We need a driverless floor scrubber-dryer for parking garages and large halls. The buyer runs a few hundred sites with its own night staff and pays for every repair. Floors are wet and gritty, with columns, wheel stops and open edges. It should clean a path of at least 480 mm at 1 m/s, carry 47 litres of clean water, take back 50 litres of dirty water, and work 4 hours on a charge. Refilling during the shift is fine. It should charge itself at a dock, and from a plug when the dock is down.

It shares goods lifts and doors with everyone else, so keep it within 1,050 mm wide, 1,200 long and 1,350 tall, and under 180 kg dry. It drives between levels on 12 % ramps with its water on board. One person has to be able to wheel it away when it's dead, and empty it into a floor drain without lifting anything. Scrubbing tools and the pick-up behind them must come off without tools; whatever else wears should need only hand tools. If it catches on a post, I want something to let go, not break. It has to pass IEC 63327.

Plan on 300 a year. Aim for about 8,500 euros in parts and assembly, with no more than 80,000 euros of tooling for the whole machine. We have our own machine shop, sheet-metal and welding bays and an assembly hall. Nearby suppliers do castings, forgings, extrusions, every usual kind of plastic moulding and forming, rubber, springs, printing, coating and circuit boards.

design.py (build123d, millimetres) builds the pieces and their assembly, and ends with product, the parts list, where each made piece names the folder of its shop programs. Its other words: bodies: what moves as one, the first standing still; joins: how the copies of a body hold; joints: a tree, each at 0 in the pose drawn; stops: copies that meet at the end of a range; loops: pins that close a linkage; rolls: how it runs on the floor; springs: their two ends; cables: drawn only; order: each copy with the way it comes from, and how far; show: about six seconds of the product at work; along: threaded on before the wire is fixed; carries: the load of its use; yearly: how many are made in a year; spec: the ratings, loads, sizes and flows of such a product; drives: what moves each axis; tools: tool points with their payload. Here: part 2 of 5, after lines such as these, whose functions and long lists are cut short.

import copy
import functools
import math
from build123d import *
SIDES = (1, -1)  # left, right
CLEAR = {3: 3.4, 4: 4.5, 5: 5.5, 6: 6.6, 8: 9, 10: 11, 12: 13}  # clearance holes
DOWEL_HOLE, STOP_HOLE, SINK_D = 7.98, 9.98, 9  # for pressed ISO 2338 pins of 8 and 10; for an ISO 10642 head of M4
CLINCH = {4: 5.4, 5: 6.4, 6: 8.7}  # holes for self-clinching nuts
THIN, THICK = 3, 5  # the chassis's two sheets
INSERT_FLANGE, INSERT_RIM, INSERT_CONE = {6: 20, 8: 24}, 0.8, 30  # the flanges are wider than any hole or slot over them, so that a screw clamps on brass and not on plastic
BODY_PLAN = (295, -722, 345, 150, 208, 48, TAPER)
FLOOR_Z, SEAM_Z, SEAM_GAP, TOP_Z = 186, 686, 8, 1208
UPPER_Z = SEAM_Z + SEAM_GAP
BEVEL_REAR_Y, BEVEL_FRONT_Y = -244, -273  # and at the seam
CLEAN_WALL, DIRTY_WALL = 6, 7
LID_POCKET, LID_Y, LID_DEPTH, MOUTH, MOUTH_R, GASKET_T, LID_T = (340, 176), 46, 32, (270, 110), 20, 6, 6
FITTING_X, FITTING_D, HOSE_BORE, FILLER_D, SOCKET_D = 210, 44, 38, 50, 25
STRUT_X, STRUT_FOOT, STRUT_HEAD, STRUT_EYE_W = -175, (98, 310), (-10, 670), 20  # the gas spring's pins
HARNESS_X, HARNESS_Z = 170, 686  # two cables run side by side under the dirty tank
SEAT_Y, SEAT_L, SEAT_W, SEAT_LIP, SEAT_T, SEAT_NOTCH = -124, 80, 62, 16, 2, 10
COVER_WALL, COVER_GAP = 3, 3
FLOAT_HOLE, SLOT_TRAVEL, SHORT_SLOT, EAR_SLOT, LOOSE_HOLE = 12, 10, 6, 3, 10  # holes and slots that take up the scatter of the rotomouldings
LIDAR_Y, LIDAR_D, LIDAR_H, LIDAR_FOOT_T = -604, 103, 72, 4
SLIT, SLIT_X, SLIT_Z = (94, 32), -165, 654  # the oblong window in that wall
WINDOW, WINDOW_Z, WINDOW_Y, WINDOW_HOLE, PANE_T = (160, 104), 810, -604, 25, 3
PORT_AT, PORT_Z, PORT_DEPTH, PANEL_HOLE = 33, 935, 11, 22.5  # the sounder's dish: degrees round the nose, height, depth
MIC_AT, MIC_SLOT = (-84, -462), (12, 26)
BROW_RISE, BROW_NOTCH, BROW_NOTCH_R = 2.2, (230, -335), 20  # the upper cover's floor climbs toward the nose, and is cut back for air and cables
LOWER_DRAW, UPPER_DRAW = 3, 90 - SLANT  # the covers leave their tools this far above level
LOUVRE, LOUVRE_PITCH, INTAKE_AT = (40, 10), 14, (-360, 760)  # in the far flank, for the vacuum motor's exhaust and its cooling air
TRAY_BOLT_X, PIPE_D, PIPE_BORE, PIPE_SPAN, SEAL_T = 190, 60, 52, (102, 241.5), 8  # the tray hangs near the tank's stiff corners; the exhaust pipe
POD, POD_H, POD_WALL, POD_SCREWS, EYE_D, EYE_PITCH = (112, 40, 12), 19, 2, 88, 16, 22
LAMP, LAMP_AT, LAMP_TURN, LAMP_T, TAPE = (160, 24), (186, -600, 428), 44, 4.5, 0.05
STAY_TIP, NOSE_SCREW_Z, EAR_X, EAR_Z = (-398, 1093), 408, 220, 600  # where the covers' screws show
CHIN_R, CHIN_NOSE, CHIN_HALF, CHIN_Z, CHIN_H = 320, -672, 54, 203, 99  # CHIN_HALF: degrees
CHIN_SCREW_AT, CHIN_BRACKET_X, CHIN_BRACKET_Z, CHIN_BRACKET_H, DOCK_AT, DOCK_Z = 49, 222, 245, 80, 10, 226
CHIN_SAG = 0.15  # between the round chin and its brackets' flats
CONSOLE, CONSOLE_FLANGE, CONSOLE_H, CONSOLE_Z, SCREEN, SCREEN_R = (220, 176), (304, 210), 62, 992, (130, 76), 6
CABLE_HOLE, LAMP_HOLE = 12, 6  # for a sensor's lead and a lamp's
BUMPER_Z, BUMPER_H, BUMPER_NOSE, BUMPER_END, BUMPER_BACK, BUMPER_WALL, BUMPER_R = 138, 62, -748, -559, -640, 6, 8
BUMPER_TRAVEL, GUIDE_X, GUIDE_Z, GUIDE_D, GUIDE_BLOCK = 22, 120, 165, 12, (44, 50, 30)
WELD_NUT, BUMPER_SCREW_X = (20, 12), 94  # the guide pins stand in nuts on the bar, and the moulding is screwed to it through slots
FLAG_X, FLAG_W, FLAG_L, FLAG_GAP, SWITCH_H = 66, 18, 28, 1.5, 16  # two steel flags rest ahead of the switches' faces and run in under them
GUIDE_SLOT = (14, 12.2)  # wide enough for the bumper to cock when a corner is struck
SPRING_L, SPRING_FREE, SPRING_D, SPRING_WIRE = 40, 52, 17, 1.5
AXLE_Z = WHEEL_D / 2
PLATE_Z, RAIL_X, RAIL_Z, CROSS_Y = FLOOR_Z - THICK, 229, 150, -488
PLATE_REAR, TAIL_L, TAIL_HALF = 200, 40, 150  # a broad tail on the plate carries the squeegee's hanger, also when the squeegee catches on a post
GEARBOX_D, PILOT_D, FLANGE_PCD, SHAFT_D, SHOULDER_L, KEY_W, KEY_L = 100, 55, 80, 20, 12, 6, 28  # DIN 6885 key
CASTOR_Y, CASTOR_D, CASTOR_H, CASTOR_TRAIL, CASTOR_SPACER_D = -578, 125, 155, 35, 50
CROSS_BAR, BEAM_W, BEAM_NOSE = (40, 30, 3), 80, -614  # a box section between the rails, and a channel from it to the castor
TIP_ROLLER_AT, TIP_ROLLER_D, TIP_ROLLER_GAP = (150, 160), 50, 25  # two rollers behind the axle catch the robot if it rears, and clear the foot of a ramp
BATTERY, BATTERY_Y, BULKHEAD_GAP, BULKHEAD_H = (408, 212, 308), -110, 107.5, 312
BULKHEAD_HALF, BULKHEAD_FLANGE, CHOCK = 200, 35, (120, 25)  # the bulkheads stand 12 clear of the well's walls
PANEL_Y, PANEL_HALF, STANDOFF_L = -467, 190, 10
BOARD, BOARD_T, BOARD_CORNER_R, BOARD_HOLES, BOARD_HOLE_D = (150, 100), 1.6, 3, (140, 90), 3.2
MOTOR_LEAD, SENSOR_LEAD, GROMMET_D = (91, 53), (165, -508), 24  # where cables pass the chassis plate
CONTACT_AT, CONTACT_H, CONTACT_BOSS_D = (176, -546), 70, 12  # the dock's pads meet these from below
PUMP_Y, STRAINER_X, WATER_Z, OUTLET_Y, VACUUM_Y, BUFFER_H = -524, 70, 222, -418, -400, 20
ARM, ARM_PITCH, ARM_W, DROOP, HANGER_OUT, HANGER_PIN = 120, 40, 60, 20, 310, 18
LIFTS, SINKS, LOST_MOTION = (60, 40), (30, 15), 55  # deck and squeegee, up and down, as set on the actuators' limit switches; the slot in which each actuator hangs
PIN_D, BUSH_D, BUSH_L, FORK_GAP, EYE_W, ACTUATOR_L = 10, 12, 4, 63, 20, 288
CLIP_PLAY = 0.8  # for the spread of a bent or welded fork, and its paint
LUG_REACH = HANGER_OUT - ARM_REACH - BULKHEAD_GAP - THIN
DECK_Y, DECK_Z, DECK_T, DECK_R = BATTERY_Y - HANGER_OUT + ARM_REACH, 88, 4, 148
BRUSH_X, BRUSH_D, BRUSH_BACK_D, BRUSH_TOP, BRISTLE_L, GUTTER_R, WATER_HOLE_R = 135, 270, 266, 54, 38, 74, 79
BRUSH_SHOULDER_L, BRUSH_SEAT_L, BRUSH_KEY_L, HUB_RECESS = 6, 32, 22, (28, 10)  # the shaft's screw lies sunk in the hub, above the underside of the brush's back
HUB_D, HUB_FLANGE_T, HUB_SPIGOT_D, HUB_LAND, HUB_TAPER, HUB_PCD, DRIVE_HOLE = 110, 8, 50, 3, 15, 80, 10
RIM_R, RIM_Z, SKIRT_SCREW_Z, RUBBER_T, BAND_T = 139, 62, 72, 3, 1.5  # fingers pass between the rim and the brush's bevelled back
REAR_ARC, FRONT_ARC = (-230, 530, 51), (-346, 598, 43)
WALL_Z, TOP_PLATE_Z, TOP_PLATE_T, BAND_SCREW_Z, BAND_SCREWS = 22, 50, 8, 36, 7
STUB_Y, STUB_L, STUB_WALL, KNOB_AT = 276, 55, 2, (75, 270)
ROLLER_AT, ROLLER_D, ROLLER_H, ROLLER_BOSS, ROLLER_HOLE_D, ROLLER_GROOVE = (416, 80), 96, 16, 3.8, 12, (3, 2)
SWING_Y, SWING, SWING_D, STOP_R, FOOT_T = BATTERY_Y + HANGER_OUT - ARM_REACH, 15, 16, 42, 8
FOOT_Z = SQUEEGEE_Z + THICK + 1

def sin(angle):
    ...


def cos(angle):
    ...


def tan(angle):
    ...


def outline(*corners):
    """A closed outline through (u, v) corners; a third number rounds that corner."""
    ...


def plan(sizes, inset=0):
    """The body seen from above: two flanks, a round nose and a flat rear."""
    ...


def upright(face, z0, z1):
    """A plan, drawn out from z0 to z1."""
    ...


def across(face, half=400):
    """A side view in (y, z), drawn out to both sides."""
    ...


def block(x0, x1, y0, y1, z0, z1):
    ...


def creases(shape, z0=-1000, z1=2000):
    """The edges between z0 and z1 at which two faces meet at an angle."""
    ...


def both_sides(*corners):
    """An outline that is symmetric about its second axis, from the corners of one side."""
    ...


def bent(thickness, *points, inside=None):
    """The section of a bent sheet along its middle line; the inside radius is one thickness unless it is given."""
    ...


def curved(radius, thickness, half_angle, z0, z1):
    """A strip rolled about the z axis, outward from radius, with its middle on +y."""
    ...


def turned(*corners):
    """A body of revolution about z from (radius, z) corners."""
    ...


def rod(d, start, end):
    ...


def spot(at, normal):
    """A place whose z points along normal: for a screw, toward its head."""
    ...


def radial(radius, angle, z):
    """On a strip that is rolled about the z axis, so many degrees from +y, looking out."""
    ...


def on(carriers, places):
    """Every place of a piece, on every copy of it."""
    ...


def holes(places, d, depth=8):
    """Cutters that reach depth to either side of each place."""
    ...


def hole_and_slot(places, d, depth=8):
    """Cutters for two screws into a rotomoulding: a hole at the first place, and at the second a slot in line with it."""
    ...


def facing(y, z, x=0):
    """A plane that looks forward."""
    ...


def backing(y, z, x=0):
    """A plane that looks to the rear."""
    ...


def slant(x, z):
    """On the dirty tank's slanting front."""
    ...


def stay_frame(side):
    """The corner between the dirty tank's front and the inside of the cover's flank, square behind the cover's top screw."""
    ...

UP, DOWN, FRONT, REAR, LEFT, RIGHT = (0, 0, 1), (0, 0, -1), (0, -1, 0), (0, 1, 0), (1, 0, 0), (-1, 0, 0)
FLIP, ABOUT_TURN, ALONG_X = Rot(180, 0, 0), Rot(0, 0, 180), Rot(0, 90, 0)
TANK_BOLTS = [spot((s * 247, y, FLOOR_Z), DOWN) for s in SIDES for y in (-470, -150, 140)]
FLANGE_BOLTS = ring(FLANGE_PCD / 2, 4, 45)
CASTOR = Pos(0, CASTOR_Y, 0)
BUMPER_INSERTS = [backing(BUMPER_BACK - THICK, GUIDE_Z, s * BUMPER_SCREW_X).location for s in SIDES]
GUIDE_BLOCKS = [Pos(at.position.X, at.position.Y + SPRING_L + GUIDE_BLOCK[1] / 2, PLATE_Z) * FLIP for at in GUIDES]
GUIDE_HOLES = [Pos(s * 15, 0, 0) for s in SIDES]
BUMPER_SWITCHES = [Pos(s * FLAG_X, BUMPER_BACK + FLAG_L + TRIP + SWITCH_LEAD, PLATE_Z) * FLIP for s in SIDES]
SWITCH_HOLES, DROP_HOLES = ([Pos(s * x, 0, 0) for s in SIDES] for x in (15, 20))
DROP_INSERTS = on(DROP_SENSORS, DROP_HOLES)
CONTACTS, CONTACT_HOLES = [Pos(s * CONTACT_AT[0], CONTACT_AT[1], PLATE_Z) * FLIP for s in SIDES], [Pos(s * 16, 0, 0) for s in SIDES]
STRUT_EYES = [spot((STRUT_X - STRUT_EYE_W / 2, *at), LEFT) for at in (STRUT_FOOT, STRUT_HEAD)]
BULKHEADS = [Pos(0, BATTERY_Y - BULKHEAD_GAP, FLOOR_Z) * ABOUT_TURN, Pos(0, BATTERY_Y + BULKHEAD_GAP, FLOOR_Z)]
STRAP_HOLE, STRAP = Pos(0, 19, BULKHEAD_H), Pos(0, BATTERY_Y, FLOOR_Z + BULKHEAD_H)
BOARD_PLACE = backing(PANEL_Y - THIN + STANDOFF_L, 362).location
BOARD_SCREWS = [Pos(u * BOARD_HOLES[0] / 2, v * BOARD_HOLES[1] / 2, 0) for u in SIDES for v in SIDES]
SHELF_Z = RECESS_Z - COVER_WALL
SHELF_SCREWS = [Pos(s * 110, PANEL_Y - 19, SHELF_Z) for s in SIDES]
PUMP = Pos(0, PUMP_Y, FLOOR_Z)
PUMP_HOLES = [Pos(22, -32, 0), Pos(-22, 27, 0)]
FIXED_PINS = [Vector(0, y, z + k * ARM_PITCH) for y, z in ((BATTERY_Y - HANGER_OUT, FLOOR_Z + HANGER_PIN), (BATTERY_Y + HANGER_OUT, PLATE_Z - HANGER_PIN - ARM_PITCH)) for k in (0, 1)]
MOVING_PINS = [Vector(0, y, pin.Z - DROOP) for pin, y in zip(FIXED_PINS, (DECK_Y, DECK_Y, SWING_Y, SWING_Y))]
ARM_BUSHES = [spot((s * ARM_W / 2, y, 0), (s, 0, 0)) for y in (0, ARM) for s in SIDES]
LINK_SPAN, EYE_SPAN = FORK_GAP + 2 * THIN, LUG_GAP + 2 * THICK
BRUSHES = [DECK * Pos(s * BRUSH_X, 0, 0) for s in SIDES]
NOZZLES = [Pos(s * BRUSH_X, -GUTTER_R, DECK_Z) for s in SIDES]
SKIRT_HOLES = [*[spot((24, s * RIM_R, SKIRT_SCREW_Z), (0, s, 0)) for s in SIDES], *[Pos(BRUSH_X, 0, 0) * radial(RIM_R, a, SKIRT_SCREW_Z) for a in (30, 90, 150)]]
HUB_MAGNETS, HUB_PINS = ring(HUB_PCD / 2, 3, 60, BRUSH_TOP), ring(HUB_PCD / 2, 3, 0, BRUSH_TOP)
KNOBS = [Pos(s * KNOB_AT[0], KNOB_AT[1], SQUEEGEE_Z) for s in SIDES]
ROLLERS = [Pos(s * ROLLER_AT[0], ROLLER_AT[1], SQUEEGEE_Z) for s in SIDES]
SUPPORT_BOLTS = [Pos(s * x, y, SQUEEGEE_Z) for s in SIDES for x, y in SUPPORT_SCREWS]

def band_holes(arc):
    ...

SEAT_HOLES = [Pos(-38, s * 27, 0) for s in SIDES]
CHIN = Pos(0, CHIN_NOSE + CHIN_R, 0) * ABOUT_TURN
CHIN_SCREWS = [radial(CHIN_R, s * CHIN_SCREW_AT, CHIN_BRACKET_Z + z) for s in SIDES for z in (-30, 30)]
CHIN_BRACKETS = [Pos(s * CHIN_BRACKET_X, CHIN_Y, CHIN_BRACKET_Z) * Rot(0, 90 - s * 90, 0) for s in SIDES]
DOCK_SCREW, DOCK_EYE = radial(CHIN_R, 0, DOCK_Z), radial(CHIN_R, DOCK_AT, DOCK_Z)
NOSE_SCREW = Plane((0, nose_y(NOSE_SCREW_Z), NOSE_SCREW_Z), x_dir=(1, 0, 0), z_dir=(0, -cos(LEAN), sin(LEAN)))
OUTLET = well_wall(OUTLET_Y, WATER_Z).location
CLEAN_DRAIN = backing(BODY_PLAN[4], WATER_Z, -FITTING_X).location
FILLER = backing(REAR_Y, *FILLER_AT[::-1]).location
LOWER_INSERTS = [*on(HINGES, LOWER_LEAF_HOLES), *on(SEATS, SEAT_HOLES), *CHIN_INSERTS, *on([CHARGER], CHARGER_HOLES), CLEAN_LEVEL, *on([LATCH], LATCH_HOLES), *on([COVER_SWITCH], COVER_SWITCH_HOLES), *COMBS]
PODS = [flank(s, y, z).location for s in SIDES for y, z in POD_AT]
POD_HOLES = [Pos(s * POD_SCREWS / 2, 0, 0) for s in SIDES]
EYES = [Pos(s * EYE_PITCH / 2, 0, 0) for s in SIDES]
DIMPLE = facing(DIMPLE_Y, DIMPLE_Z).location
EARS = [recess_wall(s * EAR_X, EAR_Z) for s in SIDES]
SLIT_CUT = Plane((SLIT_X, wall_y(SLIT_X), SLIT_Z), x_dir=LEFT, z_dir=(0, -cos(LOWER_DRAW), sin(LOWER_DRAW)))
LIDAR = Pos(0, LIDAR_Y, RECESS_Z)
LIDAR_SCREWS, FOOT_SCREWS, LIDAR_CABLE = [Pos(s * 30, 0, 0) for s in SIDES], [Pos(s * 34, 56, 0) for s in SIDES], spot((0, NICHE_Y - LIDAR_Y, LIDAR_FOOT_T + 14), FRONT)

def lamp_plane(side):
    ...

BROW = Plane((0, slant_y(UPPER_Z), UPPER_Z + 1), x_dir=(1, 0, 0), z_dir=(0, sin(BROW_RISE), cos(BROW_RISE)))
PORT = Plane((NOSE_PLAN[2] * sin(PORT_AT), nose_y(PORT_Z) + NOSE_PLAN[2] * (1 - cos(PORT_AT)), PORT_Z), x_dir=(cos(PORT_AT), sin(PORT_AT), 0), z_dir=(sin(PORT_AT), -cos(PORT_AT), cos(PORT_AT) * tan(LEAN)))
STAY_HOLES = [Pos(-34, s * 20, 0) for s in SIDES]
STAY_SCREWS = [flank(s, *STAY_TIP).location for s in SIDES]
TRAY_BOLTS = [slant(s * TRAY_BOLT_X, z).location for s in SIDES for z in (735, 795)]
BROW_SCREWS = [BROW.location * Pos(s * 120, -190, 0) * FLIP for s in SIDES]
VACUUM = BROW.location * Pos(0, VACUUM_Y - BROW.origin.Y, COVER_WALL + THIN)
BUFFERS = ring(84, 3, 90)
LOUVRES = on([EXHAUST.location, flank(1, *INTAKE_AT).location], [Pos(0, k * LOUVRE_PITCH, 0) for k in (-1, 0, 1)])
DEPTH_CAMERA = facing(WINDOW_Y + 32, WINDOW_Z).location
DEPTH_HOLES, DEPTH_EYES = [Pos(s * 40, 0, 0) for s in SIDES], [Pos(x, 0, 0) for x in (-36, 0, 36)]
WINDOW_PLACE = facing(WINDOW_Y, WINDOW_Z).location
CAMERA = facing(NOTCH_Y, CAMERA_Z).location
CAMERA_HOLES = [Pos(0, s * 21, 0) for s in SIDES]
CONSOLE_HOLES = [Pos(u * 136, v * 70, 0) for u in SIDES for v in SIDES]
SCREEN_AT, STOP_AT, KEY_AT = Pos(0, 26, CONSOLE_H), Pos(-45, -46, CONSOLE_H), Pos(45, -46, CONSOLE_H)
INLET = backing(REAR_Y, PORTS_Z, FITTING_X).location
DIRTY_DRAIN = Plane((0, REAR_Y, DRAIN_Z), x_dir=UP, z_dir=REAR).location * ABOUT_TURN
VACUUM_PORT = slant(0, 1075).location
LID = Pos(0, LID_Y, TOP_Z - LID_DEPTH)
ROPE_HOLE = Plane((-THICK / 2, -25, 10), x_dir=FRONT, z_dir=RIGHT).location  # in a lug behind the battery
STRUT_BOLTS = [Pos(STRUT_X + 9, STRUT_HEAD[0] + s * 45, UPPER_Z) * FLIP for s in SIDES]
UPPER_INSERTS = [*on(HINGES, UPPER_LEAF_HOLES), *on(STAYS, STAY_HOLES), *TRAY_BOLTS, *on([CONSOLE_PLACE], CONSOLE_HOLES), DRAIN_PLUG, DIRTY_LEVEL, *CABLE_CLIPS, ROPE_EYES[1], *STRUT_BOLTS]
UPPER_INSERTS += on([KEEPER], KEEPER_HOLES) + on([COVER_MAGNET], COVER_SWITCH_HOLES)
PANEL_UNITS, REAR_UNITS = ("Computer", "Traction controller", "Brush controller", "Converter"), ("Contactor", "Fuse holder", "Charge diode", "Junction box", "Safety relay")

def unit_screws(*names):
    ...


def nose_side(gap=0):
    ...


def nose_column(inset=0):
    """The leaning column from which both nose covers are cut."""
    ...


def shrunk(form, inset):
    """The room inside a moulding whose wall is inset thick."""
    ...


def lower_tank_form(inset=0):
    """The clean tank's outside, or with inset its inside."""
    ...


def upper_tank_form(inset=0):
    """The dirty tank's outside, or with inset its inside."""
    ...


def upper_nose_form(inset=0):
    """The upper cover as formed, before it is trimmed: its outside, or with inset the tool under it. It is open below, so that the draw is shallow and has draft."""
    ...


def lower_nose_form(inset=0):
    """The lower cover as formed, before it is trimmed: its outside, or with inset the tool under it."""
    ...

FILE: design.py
@functools.cache
def bumper_form():
    half, _, nose_r, corner_r, _, _, taper = BODY_PLAN
    front = (half + 8, BUMPER_NOSE, nose_r + 4, corner_r, 0, 30, taper)
    with BuildPart() as body:
        loft([Pos(0, 0, BUMPER_Z) * plan(front, 14), Pos(0, 0, BUMPER_Z + BUMPER_H) * plan(front)], ruled=True)
        add(upright(both_sides((214, -400), (214, -584, 40), (164, BUMPER_BACK - THICK, 40)), 100, 300), mode=Mode.SUBTRACT)
        split(bisect_by=Plane((0, BUMPER_END, BUMPER_Z + BUMPER_H), z_dir=(0, -cos(12), sin(12))))
        fillet([e for e in creases(body.part) if e.bounding_box().size.Z > 30], 12)
        fillet(creases(body.part), BUMPER_R)
    return body.part


# ---------------------------------------------------------------- Tanks, covers and bumper
def insert_form(thread):
    """Its flange lies flush with the moulding. The flange's back is coned and the closed end domed, so that the wall grows evenly over it."""
    r, flange, end = thread / 2 + 2, INSERT_FLANGE[thread] / 2, -2 * thread - 4
    return turned((0, 0), (flange, 0), (flange, -INSERT_RIM), (r, -INSERT_RIM - (flange - r) * tan(INSERT_CONE)), (r, end, r - 1), (0, end))


def inserts(places, thread):
    """They are bolted into the mould, and unbolted before it opens."""
    return [at * insert_form(thread) for at in places]


def grown_over(places, thread, wall):
    """The blind bosses that the wall forms over the inserts; it comes out a little thicker on the hot brass."""
    cover = wall + 0.3
    r, end = thread / 2 + 2 + cover, -2 * thread - 4 - cover
    foot = INSERT_RIM + wall / cos(INSERT_CONE) + (INSERT_FLANGE[thread] / 2 - r) * tan(INSERT_CONE)
    return [at * turned((0, 1 - wall), (r + (foot + 1 - wall) / tan(INSERT_CONE), 1 - wall), (r, -foot), (r, end, r - 1), (0, end)) for at in places]


def walled(outside, room, port, d, wall):
    """The wall between a moulding's outside and its room, which meet in the bore of a port."""
    bore = (port * rod(d, (0, 0, 0), (0, 0, -wall))).faces().filter_by(GeomType.CYLINDER)
    return Solid(Shell([face for form in (outside, room) for face in form.shell().cut(*holes([port], d, wall + 1)).faces()] + bore))


def lower_tank_room():
    with BuildPart() as room:
        add(lower_tank_form(CLEAN_WALL))
        add(grown_over(TANK_BOLTS, 8, CLEAN_WALL) + grown_over(LOWER_INSERTS, 6, CLEAN_WALL), mode=Mode.SUBTRACT)
    return room.part


def make_lower_tank():
    room = lower_tank_room()
    with BuildPart() as piece:
        add(walled(lower_tank_form(), room, CLEAN_DRAIN, SOCKET_D, CLEAN_WALL))
        add(inserts(TANK_BOLTS, 8) + inserts(LOWER_INSERTS, 6) + holes([OUTLET], SOCKET_D) + holes([FILLER], FILLER_D), mode=Mode.SUBTRACT)
    return piece.part


def upper_tank_room():
    with BuildPart() as room:
        add(upper_tank_form(DIRTY_WALL))
        add(grown_over(UPPER_INSERTS, 6, DIRTY_WALL), mode=Mode.SUBTRACT)
    return room.part


def make_upper_tank():
    """The dirty tank; its level sensor trips at 50 litres, and its float shuts at about 55."""
    room = upper_tank_room()
    with BuildPart() as piece:
        add(walled(upper_tank_form(), room, INLET, FITTING_D, DIRTY_WALL))
        with BuildSketch(Plane(LID)):
            RectangleRounded(*MOUTH, MOUTH_R)
        extrude(amount=12, both=True, mode=Mode.SUBTRACT)
        add(inserts(UPPER_INSERTS, 6) + holes([DIRTY_DRAIN, VACUUM_PORT], FITTING_D, 12), mode=Mode.SUBTRACT)
    return piece.part


def bumper_room():
    with BuildPart() as room:
        add(shrunk(bumper_form(), BUMPER_WALL))
        add(grown_over(BUMPER_INSERTS, 8, BUMPER_WALL) + grown_over(DROP_INSERTS, 6, BUMPER_WALL), mode=Mode.SUBTRACT)
    return room.part


def make_bumper():
    room = bumper_room()
    with BuildPart() as piece:
        add(bumper_form())
        add(room, mode=Mode.SUBTRACT)
        add(inserts(BUMPER_INSERTS, 8) + inserts(DROP_INSERTS, 6), mode=Mode.SUBTRACT)
    return piece.part


def make_bumper_bar():
    """Carries both guide pins, so that their pitch is cut in steel."""
    flag = PLATE_Z - SWITCH_H - FLAG_GAP - THICK / 2 - GUIDE_Z
    with BuildPart() as piece:
        with BuildSketch():
            RectangleRounded(2 * GUIDE_X + 48, 44, 8)
            with Locations(*[(s * GUIDE_X, 0) for s in SIDES]):
                Circle(CLEAR[10] / 2, mode=Mode.SUBTRACT)
            with Locations(*[(s * BUMPER_SCREW_X, 0) for s in SIDES]):
                SlotCenterToCenter(SHORT_SLOT, CLEAR[8], mode=Mode.SUBTRACT)
            with Locations(*[(s * FLAG_X, flag + 2 * THICK) for s in SIDES]):
                Rectangle(FLAG_W + 2 * THICK, 40, align=(Align.CENTER, Align.MAX), mode=Mode.SUBTRACT)
        extrude(amount=-THICK)
        with BuildSketch(*[Plane.YZ.offset(s * FLAG_X) for s in SIDES]):
            add(bent(THICK, (flag + 3 * THICK, -THICK / 2), (flag, -THICK / 2), (flag, FLAG_L)))
        extrude(amount=FLAG_W / 2, both=True)
    return piece.part


def make_upper_nose():
    with BuildPart() as piece:
        add(upper_nose_form())
        add(upper_nose_form(COVER_WALL), mode=Mode.SUBTRACT)
        split(bisect_by=slant(0, SEAM_Z).offset(COVER_GAP))
        split(bisect_by=BROW.offset(COVER_WALL))
        add(holes(on([WINDOW_PLACE], DEPTH_EYES), WINDOW_HOLE), mode=Mode.SUBTRACT)
        with BuildSketch(Plane.XY.offset(TOP_Z + 1)), Locations(MIC_AT):
            SlotOverall(*MIC_SLOT[::-1], rotation=90)
        extrude(amount=-24, mode=Mode.SUBTRACT)
        with BuildSketch(*[Plane(at.position, x_dir=REAR, z_dir=LEFT) for at in LOUVRES]):
            SlotOverall(*LOUVRE)
        extrude(amount=8, both=True, mode=Mode.SUBTRACT)
        add(holes([PORT.offset(-PORT_DEPTH).location], PANEL_HOLE) + holes([CAMERA], CABLE_HOLE), mode=Mode.SUBTRACT)
        add(holes([*STAY_SCREWS, *on([CAMERA], CAMERA_HOLES)], CLEAR[4], 5), mode=Mode.SUBTRACT)
    return piece.part


def make_nose_floor():
    """Solvent-welded under the upper cover's edge, and cut back for air and cables."""
    half, y = BROW_NOTCH
    with BuildPart() as piece:
        with BuildSketch(BROW.offset(COVER_WALL)):
            add(BROW.offset(COVER_WALL).to_local_coords(nose_column().intersect(Face(BROW.offset(COVER_WALL))).face()))
            split(bisect_by=Plane.XZ.offset(COVER_GAP + 2))
            add(both_sides((half, 0), (half, y - BROW.origin.Y, BROW_NOTCH_R)), mode=Mode.SUBTRACT)
        extrude(amount=-COVER_WALL)
        add(holes(BROW_SCREWS, CLEAR[4], 5), mode=Mode.SUBTRACT)
    return piece.part


def make_exhaust_pipe():
    """Glued on the silencer."""
    with BuildPart() as piece:
        add(rod(PIPE_D, (0, 0, PIPE_SPAN[0]), (0, 0, PIPE_SPAN[1])))
        add(holes([Pos()], PIPE_BORE, PIPE_SPAN[1]), mode=Mode.SUBTRACT)
    return piece.part


def make_exhaust_seal():
    """On the pipe's end, drawn at rest."""
    with BuildPart() as piece:
        with BuildSketch():
            Circle(PIPE_D / 2 + 4)
            Circle(PIPE_BORE / 2, mode=Mode.SUBTRACT)
        extrude(amount=SEAL_T)
    return piece.part


def lamp_leads():
    """Where each lamp's lead passes the cover, behind the middle of its strip."""
    return [lamp_plane(s).offset(17.4).location for s in SIDES]


def make_lower_nose():
    with BuildPart() as piece:
        add(lower_nose_form())
        add(lower_nose_form(COVER_WALL), mode=Mode.SUBTRACT)
        add(across(nose_side(COVER_GAP)), mode=Mode.INTERSECT)
        split(bisect_by=Plane((0, BEVEL_FRONT_Y, SEAM_Z), z_dir=(0, sin(LOWER_DRAW), cos(LOWER_DRAW))), keep=Keep.BOTTOM)
        with BuildSketch(SLIT_CUT):
            SlotOverall(*SLIT)
        extrude(amount=32, both=True, mode=Mode.SUBTRACT)
        add(holes(on([DIMPLE], EYES), EYE_D + 0.5) + holes([*PODS, LIDAR * LIDAR_CABLE], CABLE_HOLE, 5) + holes(lamp_leads(), LAMP_HOLE, 15), mode=Mode.SUBTRACT)
        add(holes([*on(PODS, POD_HOLES), *[ear.location for ear in EARS], NOSE_SCREW.location], CLEAR[4], 5), mode=Mode.SUBTRACT)
        add(holes(on([LIDAR], FOOT_SCREWS), CLEAR[5], 5), mode=Mode.SUBTRACT)
    return piece.part


def make_chin():
    """A strip bent hot, under the lip of the nose; its top corners follow the tank."""
    with BuildPart() as piece:
        add(curved(CHIN_R - COVER_WALL, COVER_WALL, CHIN_HALF, CHIN_Z, CHIN_Z + CHIN_H))
        for s in SIDES:
            with BuildSketch(Plane(radial(CHIN_R, s * (CHIN_HALF - 1), CHIN_Z + CHIN_H))):
                add(outline((s * 12, 1), (-s * 8, 1), (-s * 8, -19)))
            extrude(amount=8, both=True, mode=Mode.SUBTRACT)
        with BuildSketch(Plane(DOCK_EYE)):
            SlotOverall(32, 14, rotation=90)
        extrude(amount=8, both=True, mode=Mode.SUBTRACT)
        add(holes([*CHIN_SCREWS, DOCK_SCREW], CLEAR[4]), mode=Mode.SUBTRACT)
    return piece.part


def make_chin_bracket():
    """Screwed to the tank's front."""
    screws = on([CHIN_BRACKETS[0].inverse() * CHIN], CHIN_SCREWS[2:])
    mid = Plane(screws[0]).offset(-COVER_WALL - CHIN_SAG - THIN / 2)
    along = Vector(0, 0, 1).cross(mid.z_dir)
    tip, knee = mid.origin - along * 9, mid.origin - along * ((mid.origin.Y + THIN / 2) / along.Y)
    with BuildPart() as piece:
        with BuildSketch():
            add(bent(THIN, (-12, -THIN / 2), (knee.X, knee.Y), (tip.X, tip.Y), inside=8))
        extrude(amount=CHIN_BRACKET_H / 2, both=True)
        add(holes(screws, CLINCH[4]) + holes([spot((0, 0, 0), FRONT)], CLEAR[6], 4), mode=Mode.SUBTRACT)
    return piece.part


def pod_form(inset=0):
    length, width, radius = POD
    with BuildPart() as body:
        with BuildSketch():
            RectangleRounded(length - 2 * inset, width - 2 * inset, radius - inset)
        extrude(amount=POD_H - inset, taper=8)
        fillet(body.edges().group_by(Axis.Z)[-1], 3 - inset)
    return body.part


def pod_pins():
    """The holes for two screws, with their draft, and for the sonar's two eyes."""
    return [at * Solid.make_cone(CLEAR[4] / 2 + 0.25, CLEAR[4] / 2, POD_H) for at in POD_HOLES] + [at * rod(EYE_D + 0.4, (0, 0, 0), (0, 0, POD_H)) for at in EYES]


def make_pod():
    with BuildPart() as piece:
        add(pod_form())
        add(pod_form(POD_WALL), mode=Mode.SUBTRACT)
        with Locations(*POD_HOLES):
            Cone(3.8, 4.1, POD_H - POD_WALL, align=(Align.CENTER, Align.CENTER, Align.MIN))
        add(pod_pins(), mode=Mode.SUBTRACT)
    return piece.part


def lamp_layer(side, size, inner, outer):
    """A patch on the lower nose, from inner to outer above its skin."""
    with BuildPart() as body:
        with BuildSketch(lamp_plane(side).offset(-20)):
            SlotOverall(*size)
        extrude(amount=70)
        add(nose_column(-outer), mode=Mode.INTERSECT)
        add(nose_column(-inner), mode=Mode.SUBTRACT)
    return body.part


def make_lens(side):
    with BuildPart() as piece:
        add(lamp_layer(side, LAMP, TAPE, LAMP_T))
        add(lamp_layer(side, (LAMP[0] - 14, LAMP[1] - 12), 0, LAMP_T - 1.8), mode=Mode.SUBTRACT)
    return piece.part


def make_left_lens():
    return make_lens(1)


def make_right_lens():
    return make_lens(-1)


def make_window():
    with BuildPart() as piece:
        with BuildSketch():
            RectangleRounded(*WINDOW, 14)
        extrude(amount=PANE_T)
    return piece.part


def make_slit_pane():
    with BuildPart() as piece:
        with BuildSketch():
            SlotOverall(SLIT[0] + 26, SLIT[1] + 16)
        extrude(amount=-PANE_T)
    return piece.part


@functools.cache
def console_form(inset=0):
    """The console's outside, or with inset the tool under it.."""
    with BuildPart() as body:
        with BuildSketch():
            RectangleRounded(CONSOLE[0] - 2 * inset, CONSOLE[1] - 2 * inset, 28 - inset)
        extrude(amount=CONSOLE_H - inset, taper=5)
        fillet(body.edges().group_by(Axis.Z)[-1], 9 - inset)
        add(block(-200, 200, -170, 170, -20, COVER_WALL - inset))
        fillet([e for e in creases(body.part, -1, 4) if abs((e @ 0.5).X) < 150 and abs((e @ 0.5).Y) < 150], 3 + inset)
    return body.part


def make_console():
    half_w, half_h = (size / 2 for size in CONSOLE_FLANGE)
    with BuildPart() as piece:
        add(console_form())
        add(console_form(COVER_WALL), mode=Mode.SUBTRACT)
        add(block(-half_w, half_w, -half_h, half_h, -1, 100), mode=Mode.INTERSECT)
        with BuildSketch(Plane(SCREEN_AT)):
            RectangleRounded(*SCREEN, SCREEN_R)
        extrude(amount=5, both=True, mode=Mode.SUBTRACT)
        add(holes([STOP_AT, KEY_AT], PANEL_HOLE, 5) + holes(CONSOLE_HOLES, LOOSE_HOLE, 5), mode=Mode.SUBTRACT)
    return piece.part


def make_lid():
    """Clear, so that the tank can be looked into."""
    with BuildPart() as piece:
        with BuildSketch():
            RectangleRounded(MOUTH[0] + 48, MOUTH[1] + 44, 24)
            Circle(CLEAR[6] / 2, mode=Mode.SUBTRACT)
        extrude(amount=LID_T)
    return piece.part


def make_lid_gasket():
    """Drawn at rest."""
    with BuildPart() as piece:
        with BuildSketch():
            RectangleRounded(MOUTH[0] + 28, MOUTH[1] + 28, 32)
            RectangleRounded(MOUTH[0] + 12, MOUTH[1] + 12, 24, mode=Mode.SUBTRACT)
        extrude(amount=GASKET_T)
    return piece.part


def make_seat_plate():
    """Lies in the seam and carries a pad for the dirty tank."""
    mid = SEAT_T / 2
    with BuildPart() as piece:
        with BuildSketch(Plane.XZ):
            add(bent(SEAT_T, (-SEAT_W, mid), (mid, mid), (mid, -SEAT_LIP)))
        extrude(amount=SEAT_L / 2, both=True)
        with BuildSketch(Plane.YZ), Locations((0, -SEAT_LIP)):
            SlotOverall(2 * SEAT_NOTCH, SEAT_NOTCH, rotation=90)
        extrude(amount=SEAT_T, mode=Mode.SUBTRACT)
        add(hole_and_slot(SEAT_HOLES, CLEAR[6]), mode=Mode.SUBTRACT)
    return piece.part


# ---------------------------------------------------------------- Chassis
def make_chassis_plate():
    front, notch = BUMPER_BACK + BUMPER_TRAVEL, RAIL_X + THICK
    tail = (TAIL_HALF + TAIL_L, PLATE_REAR, 20), (TAIL_HALF, PLATE_REAR + TAIL_L, 20)
    with BuildPart() as piece:
        with BuildSketch(Plane.XY.offset(PLATE_Z)):
            add(both_sides((146, front, 30), (202, -570, 20), (202, -532, 8), (260, -532, 15), (260, -84, 10), (notch + 4, -84, 6), (notch + 4, 84, 6), (260, 84, 10), (260, PLATE_REAR, 20), *tail))
            add(outline((188, -240, 10), (-188, -240, 20), (-188, -438, 20), (-90, -438, 20), (-90, -400, 10), (188, -400)), mode=Mode.SUBTRACT)  # brush motors, arms and hoses
            with Locations(tuple(BRUSHES[0].position)[:2]):  # the left one stands further back
                Circle(GEARBOX_D / 2 + 6, mode=Mode.SUBTRACT)
            with Locations((0, FIXED_PINS[0].Y + 26)):  # the deck's lower arm, as the brushes wear
                RectangleRounded(ARM_W + 2, 40, 3, mode=Mode.SUBTRACT)
            with Locations((158, OUTLET_Y + 22)):  # the water valve's handle is reached from below
                RectangleRounded(76, 72, 8, mode=Mode.SUBTRACT)
            with Locations((0, 110)):  # the squeegee's arms and actuator
                RectangleRounded(84, 124, 20, mode=Mode.SUBTRACT)
            with Locations(*[(s * x, y) for s in SIDES for x, y in (MOTOR_LEAD, SENSOR_LEAD)]):  # cables
                Circle(GROMMET_D / 2, mode=Mode.SUBTRACT)
            with Locations((STRAINER_X, PUMP_Y)):  # the strainer's bowl hangs through
                Circle(23, mode=Mode.SUBTRACT)
            with Locations(*[tuple(at.position)[:2] for at in on(BUMPER_SWITCHES, SWITCH_HOLES)]):
                SlotCenterToCenter(SHORT_SLOT, CLEAR[4], rotation=90, mode=Mode.SUBTRACT)
            for k, bolt in enumerate(TANK_BOLTS):  # the tank is held at its middle, and can grow toward both ends
                with Locations((bolt.position.X, bolt.position.Y)):
                    if k % 3 == 1:
                        Circle(FLOAT_HOLE / 2, mode=Mode.SUBTRACT)
                    else:
                        SlotCenterToCenter(SLOT_TRAVEL, FLOAT_HOLE, rotation=90, mode=Mode.SUBTRACT)
        extrude(amount=THICK)
        add(holes([CASTOR * Pos(0, 0, FLOOR_Z)], CLEAR[12]) + holes(CONTACTS, CONTACT_BOSS_D + 1), mode=Mode.SUBTRACT)
        add(holes([*on(GUIDE_BLOCKS, GUIDE_HOLES), *on([PUMP], PUMP_HOLES), *on(CONTACTS, CONTACT_HOLES), *unit_screws("Inertial unit")], 5), mode=Mode.SUBTRACT)
    return piece.part


def make_rail():
    """Stands under the plate and carries a drive."""
    with BuildPart() as piece:
        with BuildSketch(Plane.YZ):
            add(outline((196, PLATE_Z), (-526, PLATE_Z), (-526, RAIL_Z, 8), (-120, RAIL_Z, 30), (-52, 38, 30), (52, 38, 30), (92, 138, 20), (196, 138, 8)))
            with Locations((0, AXLE_Z)):
                Circle(PILOT_D / 2 + 0.15, mode=Mode.SUBTRACT)
                with Locations(*FLANGE_BOLTS):
                    Circle(CLEAR[8] / 2, mode=Mode.SUBTRACT)
        extrude(amount=THICK / 2, both=True)
    return piece.part


def make_tip_leg():
    """Welded under the plate, behind the axle."""
    y, z = TIP_ROLLER_AT[1], TIP_ROLLER_GAP + TIP_ROLLER_D / 2
    with BuildPart() as piece:
        with BuildSketch(Plane.YZ):
            add(outline((y + 34, PLATE_Z), (y - 64, PLATE_Z), (y - 15, z - 14, 12), (y + 15, z - 14, 12)))
            with Locations((y, z)):
                Circle(4, mode=Mode.SUBTRACT)
        extrude(amount=THICK / 2, both=True)
    return piece.part


TIP_ROLLER_W = 19.8


def make_tip_roller():
    with BuildPart() as piece:
        add(rod(TIP_ROLLER_D, (0, 0, 0), (0, 0, TIP_ROLLER_W)))
        chamfer(piece.edges().filter_by(GeomType.CIRCLE), 2)
        Hole(PIN_D / 2 + 0.1)
    return piece.part

def make_strut_post():
    """Welded on the plate; it takes the foot of the gas spring."""
    y, z = STRUT_FOOT
    with BuildPart() as piece:
        with BuildSketch(Plane.YZ):
            add(outline((y - 50, FLOOR_Z), (y + 18, FLOOR_Z), (y + 13, z + 12, 10), (y - 13, z + 12, 10)))
            with Locations(STRUT_FOOT):
                Circle(4, mode=Mode.SUBTRACT)
        extrude(amount=-THICK)
    return piece.part


def make_strut_bracket():
    """Under the dirty tank; it takes the head of the gas spring. Its flange lies over the eye, so that the thrust presses it flat on the tank."""
    (y, z), x, top = STRUT_HEAD, STRUT_X - (STRUT_EYE_W + THICK) / 2, UPPER_Z - THICK / 2
    with BuildPart() as piece:
        with BuildSketch(facing(y, 0)):
            add(bent(THICK, (STRUT_BOLTS[0].position.X + 12, top), (x, top), (x, z - 13)))
        extrude(amount=60, both=True)
        add(across(Pos(y, 0) * both_sides((60, UPPER_Z), (60, z + 8), (14, z - 13, 10))), mode=Mode.INTERSECT)
        add(hole_and_slot(STRUT_BOLTS, CLEAR[6]) + holes(STRUT_EYES[1:], 8), mode=Mode.SUBTRACT)
    return piece.part


CROSS_BAR_VENT, VENT_D = spot((0, CROSS_BAR[0] / 2, PLATE_Z - CROSS_BAR[1]), DOWN), 6


def make_cross_bar():
    """EN 10219 box section; it takes the castor's moment to the rails in torsion. The hole vents it for welding, and drains it."""
    width, height, wall = CROSS_BAR
    with BuildPart() as piece:
        with BuildSketch(Plane.YZ), Locations((width / 2, PLATE_Z - height / 2)):
            RectangleRounded(width, height, 2 * wall)
            RectangleRounded(width - 2 * wall, height - 2 * wall, wall, mode=Mode.SUBTRACT)
        extrude(amount=RAIL_X, both=True)
        add(holes([CROSS_BAR_VENT], VENT_D), mode=Mode.SUBTRACT)
    return piece.part


def make_castor_beam():
    """A channel that the plate closes to a box. The castor's stem passes through both, with the spacer between them."""
    x, floor = (BEAM_W - THICK) / 2, CASTOR_H + THICK / 2
    with BuildPart() as piece:
        with BuildSketch(facing(CROSS_Y, 0)):
            add(bent(THICK, (-x, PLATE_Z), (-x, floor), (x, floor), (x, PLATE_Z)))
        extrude(amount=CROSS_Y - BEAM_NOSE, dir=FRONT)
        add(holes([CASTOR * Pos(0, 0, CASTOR_H)], CLEAR[12]), mode=Mode.SUBTRACT)
    return piece.part


def make_battery_chock():
    """Welded on the plate at each end of the battery."""
    length, height = CHOCK
    with BuildPart() as piece:
        with BuildSketch(Plane.YZ):
            add(both_sides((length / 2, 0), (length / 2, height, 10)))
        extrude(amount=THICK / 2, both=True)
    return piece.part


def wall_with_flanges(half, height, flange, lip, lip_half):
    """A wall on y = 0 to THIN, with side flanges that end at y = flange and a top flange that ends at y = lip."""
    mid = THIN / 2
    with BuildPart() as body:
        with BuildSketch():
            add(bent(THIN, (mid - half, flange), (mid - half, mid), (half - mid, mid), (half - mid, flange)))
        extrude(amount=height - 3 * THIN)
        with BuildSketch(Plane.YZ):
            add(bent(THIN, (mid, height - 30), (mid, height - mid), (lip, height - mid)))
        extrude(amount=lip_half, both=True)
    return body.part


def make_bulkhead():
    """One each side of the battery; both carry an actuator, and the rear one the main circuit."""
    with BuildPart() as piece:
        add(wall_with_flanges(BULKHEAD_HALF, BULKHEAD_H, BULKHEAD_FLANGE, 32, 80))
        with BuildSketch(Plane.XZ), Locations((-115, 75), (115, 75)):
            RectangleRounded(110, 90, 20)
        extrude(amount=-THIN, mode=Mode.SUBTRACT)
        add(holes([STRAP_HOLE], CLINCH[6]) + holes(on([BULKHEADS[1].inverse()], unit_screws(*REAR_UNITS)), 5), mode=Mode.SUBTRACT)
    return piece.part


def make_battery_strap():
    reach = BULKHEAD_GAP + STRAP_HOLE.position.Y
    with BuildPart() as piece:
        with BuildSketch():
            RectangleRounded(40, 2 * reach + 24, 6)
            with Locations((0, reach), (0, -reach)):
                Circle(CLEAR[6] / 2, mode=Mode.SUBTRACT)
        extrude(amount=THIN)
    return piece.part


PANEL = Pos(0, PANEL_Y, FLOOR_Z) * ABOUT_TURN


def make_panel():
    """Carries the electronics on both faces and the lidar's shelf on top."""
    with BuildPart() as piece:
        add(wall_with_flanges(PANEL_HALF, SHELF_Z - THIN - FLOOR_Z, -22, 33, 150))
        with BuildSketch(Plane.XZ):
            with Locations((-STRAINER_X, WATER_Z - FLOOR_Z)):  # the feed hose
                Circle(18)
            with Locations((0, 112)):  # the converter's leads
                SlotOverall(70, 30)
            with Locations((-135, 139), (135, 139)):  # harness and the brushes' hoses
                RectangleRounded(60, 150, 12)
        extrude(amount=-THIN, mode=Mode.SUBTRACT)
        add(holes(on([PANEL.inverse()], SHELF_SCREWS), CLINCH[5]) + holes(on([PANEL.inverse()], unit_screws(*PANEL_UNITS)), 5), mode=Mode.SUBTRACT)
        add(holes(on([PANEL.inverse() * BOARD_PLACE], BOARD_SCREWS), 4.2, 12), mode=Mode.SUBTRACT)
    return piece.part


def make_lidar_shelf():
    """Under the recess's floor. Its two ears and its tongue take the lower cover's screws, so that the cover hangs on steel alone; slots set it to the tank."""
    ear_w, tongue_w, tongue_y, level = 26, 20, -600, SHELF_Z - THIN / 2
    root = [EARS[0].from_local_coords((u * ear_w / 2, 0, 8)) for u in SIDES]
    mid = NOSE_SCREW.offset(-COVER_WALL - 0.1 - THIN / 2)
    tip, knee = mid.origin - mid.y_dir * 9, mid.origin + mid.y_dir * 22
    with BuildPart() as piece:
        with BuildSketch(Plane.XY.offset(SHELF_Z - THIN)):
            add(both_sides((70, -638, 20), (212, -545, 20), (root[0].X, root[0].Y), (root[1].X, root[1].Y), (150, -520, 10), (135, PANEL_Y - 5, 8)))
            with Locations(*[(s * 112, -560) for s in SIDES]):
                Circle(22, mode=Mode.SUBTRACT)
            with Locations((0, tongue_y + 8)):
                Rectangle(tongue_w + 2 * THIN, 60, align=(Align.CENTER, Align.MAX), mode=Mode.SUBTRACT)
            with Locations(*[(at.position.X, at.position.Y) for at in SHELF_SCREWS]):
                SlotCenterToCenter(SLOT_TRAVEL, CLEAR[5], rotation=90, mode=Mode.SUBTRACT)
        extrude(amount=THIN)
        for ear in EARS:
            with BuildSketch(Plane(ear.origin, x_dir=ear.z_dir, z_dir=-ear.x_dir)):
                add(bent(THIN, (8, level - EAR_Z), (-COVER_WALL - THIN / 2, level - EAR_Z), (-COVER_WALL - THIN / 2, 11)))
            extrude(amount=ear_w / 2, both=True)
        with BuildSketch(Plane.YZ):
            add(bent(THIN, (tongue_y + 12, level), (tongue_y, level), (knee.Y, knee.Z), (tip.Y, tip.Z)))
        extrude(amount=tongue_w / 2, both=True)
        add(holes([plane.location for plane in (*EARS, NOSE_SCREW)], CLINCH[4]) + holes(on([LIDAR], FOOT_SCREWS), CLINCH[5]), mode=Mode.SUBTRACT)
    return piece.part


def make_lidar_foot():
    with BuildPart() as piece:
        with BuildSketch():
            Circle(LIDAR_D / 2 - 3)
            add(both_sides((44, 0), (44, 66, 9)))
        extrude(amount=LIDAR_FOOT_T)
        add(holes(FOOT_SCREWS, CLEAR[5]), mode=Mode.SUBTRACT)
        with Locations(*on(LIDAR_SCREWS, [FLIP])):
            CounterSinkHole(CLEAR[4] / 2, SINK_D / 2, LIDAR_FOOT_T, 90)
    return piece.part


def make_stay():
    """Reaches from the dirty tank to the upper cover's top screw."""
    _, length, lean = stay_frame(1)
    mid, leg = THIN / 2, Plane((0, 0, 0), x_dir=(0, 1, 0), z_dir=(cos(lean), 0, sin(lean)))
    knee = -mid * (1 + sin(lean)) / cos(lean)
    with BuildPart() as piece:
        with BuildSketch(Plane.XZ):
            add(bent(THIN, (-47, mid), (knee, mid), (knee - (length + 20) * sin(lean), mid + (length + 20) * cos(lean))))
        extrude(amount=32, both=True)
        with BuildSketch(leg):
            add(both_sides((32, -10), (32, 30), (10, length + 10, 8)))
        extrude(amount=60, both=True, mode=Mode.INTERSECT)
        add(holes(STAY_HOLES, FLOAT_HOLE) + holes([leg.location * Pos(0, length, 0)], CLINCH[4]), mode=Mode.SUBTRACT)
    return piece.part


def make_motor_tray():
    """Inside the upper nose: carries the vacuum motor and the depth camera, and the cover's floor is screwed to it."""
    mid = THIN / 2
    floor, back, front_y = BROW.offset(COVER_WALL + mid), slant(0, 808).offset(mid), DEPTH_CAMERA.position.Y + mid
    knee = back.origin + back.y_dir * ((floor.origin - back.origin).dot(floor.z_dir) / back.y_dir.dot(floor.z_dir))
    toe_z = knee.Z + (knee.Y - front_y) * tan(BROW_RISE)
    with BuildPart() as piece:
        with BuildSketch(Plane.YZ):
            add(bent(THIN, (back.origin.Y, back.origin.Z), (knee.Y, knee.Z), (front_y, toe_z), (front_y, WINDOW_Z + 16)))
        extrude(amount=TRAY_BOLT_X + 15, both=True)
        with BuildSketch(BROW.offset(-10)):
            add(both_sides((TRAY_BOLT_X + 15, 100), (TRAY_BOLT_X + 15, -60, 20), (140, -130, 20), (140, -215, 20), (58, -275, 10), (58, -330)))
            with Locations((HARNESS_X - 6, -36)):  # the harness
                RectangleRounded(48, 32, 8, mode=Mode.SUBTRACT)
        extrude(amount=200, mode=Mode.INTERSECT)
        add(holes(TRAY_BOLTS, FLOAT_HOLE) + holes(on([DEPTH_CAMERA], DEPTH_HOLES), CLEAR[4]) + holes([DEPTH_CAMERA], CABLE_HOLE), mode=Mode.SUBTRACT)
        add(holes(BROW_SCREWS, CLINCH[4]) + holes(on([VACUUM], BUFFERS), 6) + holes(unit_screws("Head hub"), 5), mode=Mode.SUBTRACT)
    return piece.part


CASTOR_SPACER_L = PLATE_Z - CASTOR_H - THICK


def make_castor_spacer():
    with BuildPart() as piece:
        add(rod(CASTOR_SPACER_D, (0, 0, 0), (0, 0, CASTOR_SPACER_L)))
        chamfer(piece.edges().filter_by(GeomType.CIRCLE), 1)
        Hole(CLEAR[12] / 2)
    return piece.part


def make_guide_block():
    width, length, height = GUIDE_BLOCK
    with BuildPart() as piece:
        add(block(-width / 2, width / 2, -length / 2, length / 2, 0, height))
        with BuildSketch(backing(0, PLATE_Z - GUIDE_Z)):
            SlotOverall(*GUIDE_SLOT)
        extrude(amount=length, both=True, mode=Mode.SUBTRACT)
        add(holes(GUIDE_HOLES, CLEAR[5], height), mode=Mode.SUBTRACT)
    return piece.part


def make_bumper_spring():
    with BuildPart() as piece:
        add(rod(SPRING_D, (0, 0, 0), (0, 0, SPRING_L)))
        Hole(SPRING_D / 2 - SPRING_WIRE)
    return piece.part


def make_control_board():
    with BuildPart() as piece:
        with BuildSketch():
            RectangleRounded(*BOARD, BOARD_CORNER_R)
            with Locations(*BOARD_SCREWS):
                Circle(BOARD_HOLE_D / 2, mode=Mode.SUBTRACT)
        extrude(amount=BOARD_T)
    return piece.part


# ---------------------------------------------------------------- Lifts
def fork(first_pin):
    """An upright channel, open toward -y, with holes for two arms' pins."""
    x, mid = FORK_GAP / 2 + THIN / 2, THIN / 2
    with BuildPart() as piece:
        with BuildSketch():
            add(bent(THIN, (-x, -14), (-x, 24 + mid), (x, 24 + mid), (x, -14)))
        extrude(amount=first_pin + ARM_PITCH + 14)
        add(holes([Pos(0, 0, first_pin + k * ARM_PITCH) * ALONG_X for k in (0, 1)], PIN_D + 0.1, LINK_SPAN), mode=Mode.SUBTRACT)
    return piece.part


def make_hanger():
    return fork(HANGER_PIN)


def make_deck_tower():
    return fork(MOVING_PINS[0].Z - DECK_Z)


def make_carrier():
    return fork(MOVING_PINS[2].Z - FOOT_Z - FOOT_T)


def make_arm():
    """A channel, so that it also keeps its load from swaying."""
    x, top, end = ARM_W / 2 - THIN / 2, 18, 11
    with BuildPart() as piece:
        with BuildSketch(Plane.XZ.offset(end)):
            add(bent(THIN, (-x, -end), (-x, top - THIN / 2), (x, top - THIN / 2), (x, -end)))
        extrude(amount=-ARM - 2 * end)
        with BuildSketch(Plane.YZ), Locations((ARM / 2, 0)):
            SlotCenterToCenter(ARM, 2 * end)
            Rectangle(ARM - 52, top + 1, align=(Align.CENTER, Align.MIN))
        extrude(amount=ARM_W, both=True, mode=Mode.INTERSECT)
        add(holes(ARM_BUSHES, BUSH_D), mode=Mode.SUBTRACT)
    return piece.part


def make_lug():
    """A pair on each bulkhead takes an actuator's top pin. Run out to its limit, the actuator leaves the pin part way up the slot,
    so that deck and squeegee lie on the floor by their own weight: the deck follows it 30 down and 25 up, the squeegee 15 down and 40 up.
    The tapped hole of one holds the upper body's rope."""
    top = LOST_MOTION + 13
    with BuildPart() as piece:
        with BuildSketch(Plane.YZ):
            add(outline((-LUG_REACH, -34), (-58, -34, 6), (-18, top, 12), (15, top, 12), (15, -15, 12), (-LUG_REACH + 10, -150), (-LUG_REACH, -150)))
            with Locations((0, LOST_MOTION / 2)):
                SlotCenterToCenter(LOST_MOTION, PIN_D + 0.3, rotation=90, mode=Mode.SUBTRACT)
        extrude(amount=THICK / 2, both=True)
        add(holes([ROPE_HOLE], 6), mode=Mode.SUBTRACT)
    return piece.part


def pin_profile(span):
    """A headed pin with a groove for a DIN 6799 clip of 8; it bears on z = 0 and points to -z."""
    r, groove = PIN_D / 2 - 0.025, -span - CLIP_PLAY
    return [(0, 3), (7.5, 3), (8, 2.5), (8, 0), (r, 0), (r, groove), (4, groove), (4, groove - 1.05), (r, groove - 1.05), (r, groove - 3), (r - 0.8, groove - 3.8), (0, groove - 3.8)]


def make_arm_pin():
    with BuildPart() as piece:
        add(turned(*pin_profile(LINK_SPAN)))
    return piece.part


def make_eye_pin():
    with BuildPart() as piece:
        add(turned(*pin_profile(EYE_SPAN)))
    return piece.part


SPACER_D, SPACER_L = 16, (ARM_W - 2 * BUSH_L - EYE_W) / 2 - 0.5


def make_spacer():
    with BuildPart() as piece:
        add(rod(SPACER_D, (0, 0, 0), (0, 0, SPACER_L)))
        chamfer(piece.edges().filter_by(GeomType.CIRCLE), 0.5)
        Hole(PIN_D / 2 + 0.1)
    return piece.part


# ---------------------------------------------------------------- Scrub deck
def make_deck_plate():
    with BuildPart() as piece:
        with BuildSketch(Plane.XY.offset(DECK_Z - DECK_T)):
            SlotCenterToCenter(2 * BRUSH_X, 2 * DECK_R)
            with Locations(*[(s * BRUSH_X, 0) for s in SIDES]):
                Circle(PILOT_D / 2 + 0.15, mode=Mode.SUBTRACT)
                with Locations(*FLANGE_BOLTS):
                    Circle(CLEAR[8] / 2, mode=Mode.SUBTRACT)
        extrude(amount=DECK_T)
        add(holes(NOZZLES, 8), mode=Mode.SUBTRACT)
    return piece.part


def deck_strip(radius, thickness, z0, z1, hole):
    """Half of the deck's outline, outward from radius."""
    with BuildPart() as piece:
        with BuildSketch(Plane.XY.offset(z0)):
            SlotCenterToCenter(2 * BRUSH_X, 2 * (radius + thickness))
            SlotCenterToCenter(2 * BRUSH_X, 2 * radius, mode=Mode.SUBTRACT)
        extrude(amount=z1 - z0)
        split(bisect_by=Plane.YZ.offset(0.5))
        add(holes(SKIRT_HOLES, hole, 12), mode=Mode.SUBTRACT)
    return piece.part


def make_deck_rim():
    return deck_strip(RIM_R, THICK, RIM_Z, DECK_Z - DECK_T, 5)


def make_skirt():
    """Slit below the rim, so that it splays as the brushes wear."""
    with BuildPart() as piece:
        add(deck_strip(RIM_R + THICK, RUBBER_T, 4, SKIRT_SCREW_Z + 10, CLEAR[5]))
        add([Pos(BRUSH_X, 0, 0) * radial(RIM_R, a, 0) * block(-1.5, 1.5, 0, RIM_Z - 6, 0, 12) for a in range(10, 180, 20)], mode=Mode.SUBTRACT)
    return piece.part


def make_skirt_band():
    return deck_strip(RIM_R + THICK + RUBBER_T, BAND_T, SKIRT_SCREW_Z - 10, SKIRT_SCREW_Z + 10, CLEAR[5])


HUB_TOP = DECK_Z - BRUSH_SHOULDER_L
HUB_SEAT = HUB_TOP - BRUSH_SEAT_L
HUB_BOTTOM = HUB_SEAT - HUB_RECESS[1]
HUB_BOSS_D, KEYWAY_TO, MAGNET = 40, 12.8, (20, 4)


def hub_profile():
    r, spigot, rim, boss, back = SHAFT_D / 2, HUB_SPIGOT_D / 2, HUB_D / 2, HUB_BOSS_D / 2, BRUSH_TOP + HUB_FLANGE_T
    land = BRUSH_TOP - HUB_LAND  # below it the spigot tapers, so that a brush pulled at one edge comes off
    return [(r, HUB_BOTTOM), (round(spigot - (land - HUB_BOTTOM) * tan(HUB_TAPER), 1), HUB_BOTTOM), (spigot, land), (spigot, BRUSH_TOP), (rim - 0.5, BRUSH_TOP), (rim, BRUSH_TOP + 0.5),
            (rim, back - 0.5), (rim - 0.5, back), (boss, back), (boss, HUB_TOP - 1), (boss - 1, HUB_TOP), (r + 0.5, HUB_TOP), (r, HUB_TOP - 0.5)]


def make_brush_hub():
    """Keyed to the gearmotor. Three magnets hold the brush up and three pins turn it.."""
    with BuildPart() as piece:
        add(turned(*hub_profile()))
        add(holes([Pos(0, 0, HUB_BOTTOM)], *HUB_RECESS), mode=Mode.SUBTRACT)
        add(block(0, KEYWAY_TO, -KEY_W / 2, KEY_W / 2, HUB_BOTTOM, HUB_TOP), mode=Mode.SUBTRACT)
        add(holes(HUB_MAGNETS, MAGNET[0] + 0.2, MAGNET[1]) + holes(HUB_PINS, DOWEL_HOLE, HUB_FLANGE_T), mode=Mode.SUBTRACT)
    return piece.part


# ---------------------------------------------------------------- Squeegee
def make_squeegee_top():
    (rear_y, rear_r, rear_half), (front_y, front_r, front_half) = REAR_ARC, FRONT_ARC
    edge = lambda y, r, half: [(s * r * sin(half), y + r * cos(s * half)) for s in (-1, 0, 1)]
    rear, front = edge(rear_y, rear_r + 5, rear_half + 0.5), edge(front_y, front_r - 5, front_half + 0.5)
    with BuildPart() as piece:
        with BuildSketch(Plane.XY.offset(TOP_PLATE_Z)):
            with BuildLine():
                ThreePointArc(*rear)
                ThreePointArc(*front)
                Line(rear[0], front[0])
                Line(rear[2], front[2])
            make_face()
            with Locations(*[(s * ROLLER_AT[0], ROLLER_AT[1]) for s in SIDES]):
                Circle(17)
            with Locations((0, STUB_Y)):
                Circle(HOSE_BORE / 2 - STUB_WALL, mode=Mode.SUBTRACT)
        extrude(amount=TOP_PLATE_T)
        add(holes(KNOBS + ROLLERS, 8, 12) + holes(SUPPORT_BOLTS, 6, 12), mode=Mode.SUBTRACT)
    return piece.part


def squeegee_strip(arc, start, thickness, z0, z1, hole, notches=0):
    """A strip that lies start outside the arc's radius."""
    _, radius, half = arc
    with BuildPart() as piece:
        add(curved(radius + start, thickness, half, z0, z1))
        add(holes(band_holes(arc), hole), mode=Mode.SUBTRACT)
        for k in range(notches):
            add(radial(radius, half * ((2 * k + 1) / notches - 1), z0) * block(-3, 3, -1, 10, -8, 8), mode=Mode.SUBTRACT)
    return piece.part


def make_rear_wall():
    return squeegee_strip(REAR_ARC, -THICK, THICK, WALL_Z, TOP_PLATE_Z, 5)


def make_front_wall():
    return squeegee_strip(FRONT_ARC, 0, THICK, WALL_Z, TOP_PLATE_Z, 5)


def make_rear_blade():
    return squeegee_strip(REAR_ARC, 0, RUBBER_T, 0, TOP_PLATE_Z - 2, CLEAR[5])


def make_front_blade():
    """Its notches let the water in."""
    return squeegee_strip(FRONT_ARC, -RUBBER_T, RUBBER_T, 0, TOP_PLATE_Z - 2, CLEAR[5], notches=10)


def make_rear_band():
    return squeegee_strip(REAR_ARC, RUBBER_T, BAND_T, BAND_SCREW_Z - 11, BAND_SCREW_Z + 11, CLEAR[5])


def make_front_band():
    return squeegee_strip(FRONT_ARC, -RUBBER_T - BAND_T, BAND_T, BAND_SCREW_Z - 11, BAND_SCREW_Z + 11, CLEAR[5])


def make_suction_stub():
    """Takes a hose of 38 mm bore."""
    with BuildPart() as piece:
        add(rod(HOSE_BORE, (0, 0, 0), (0, 0, STUB_L)))
        Hole(HOSE_BORE / 2 - STUB_WALL)
    return piece.part
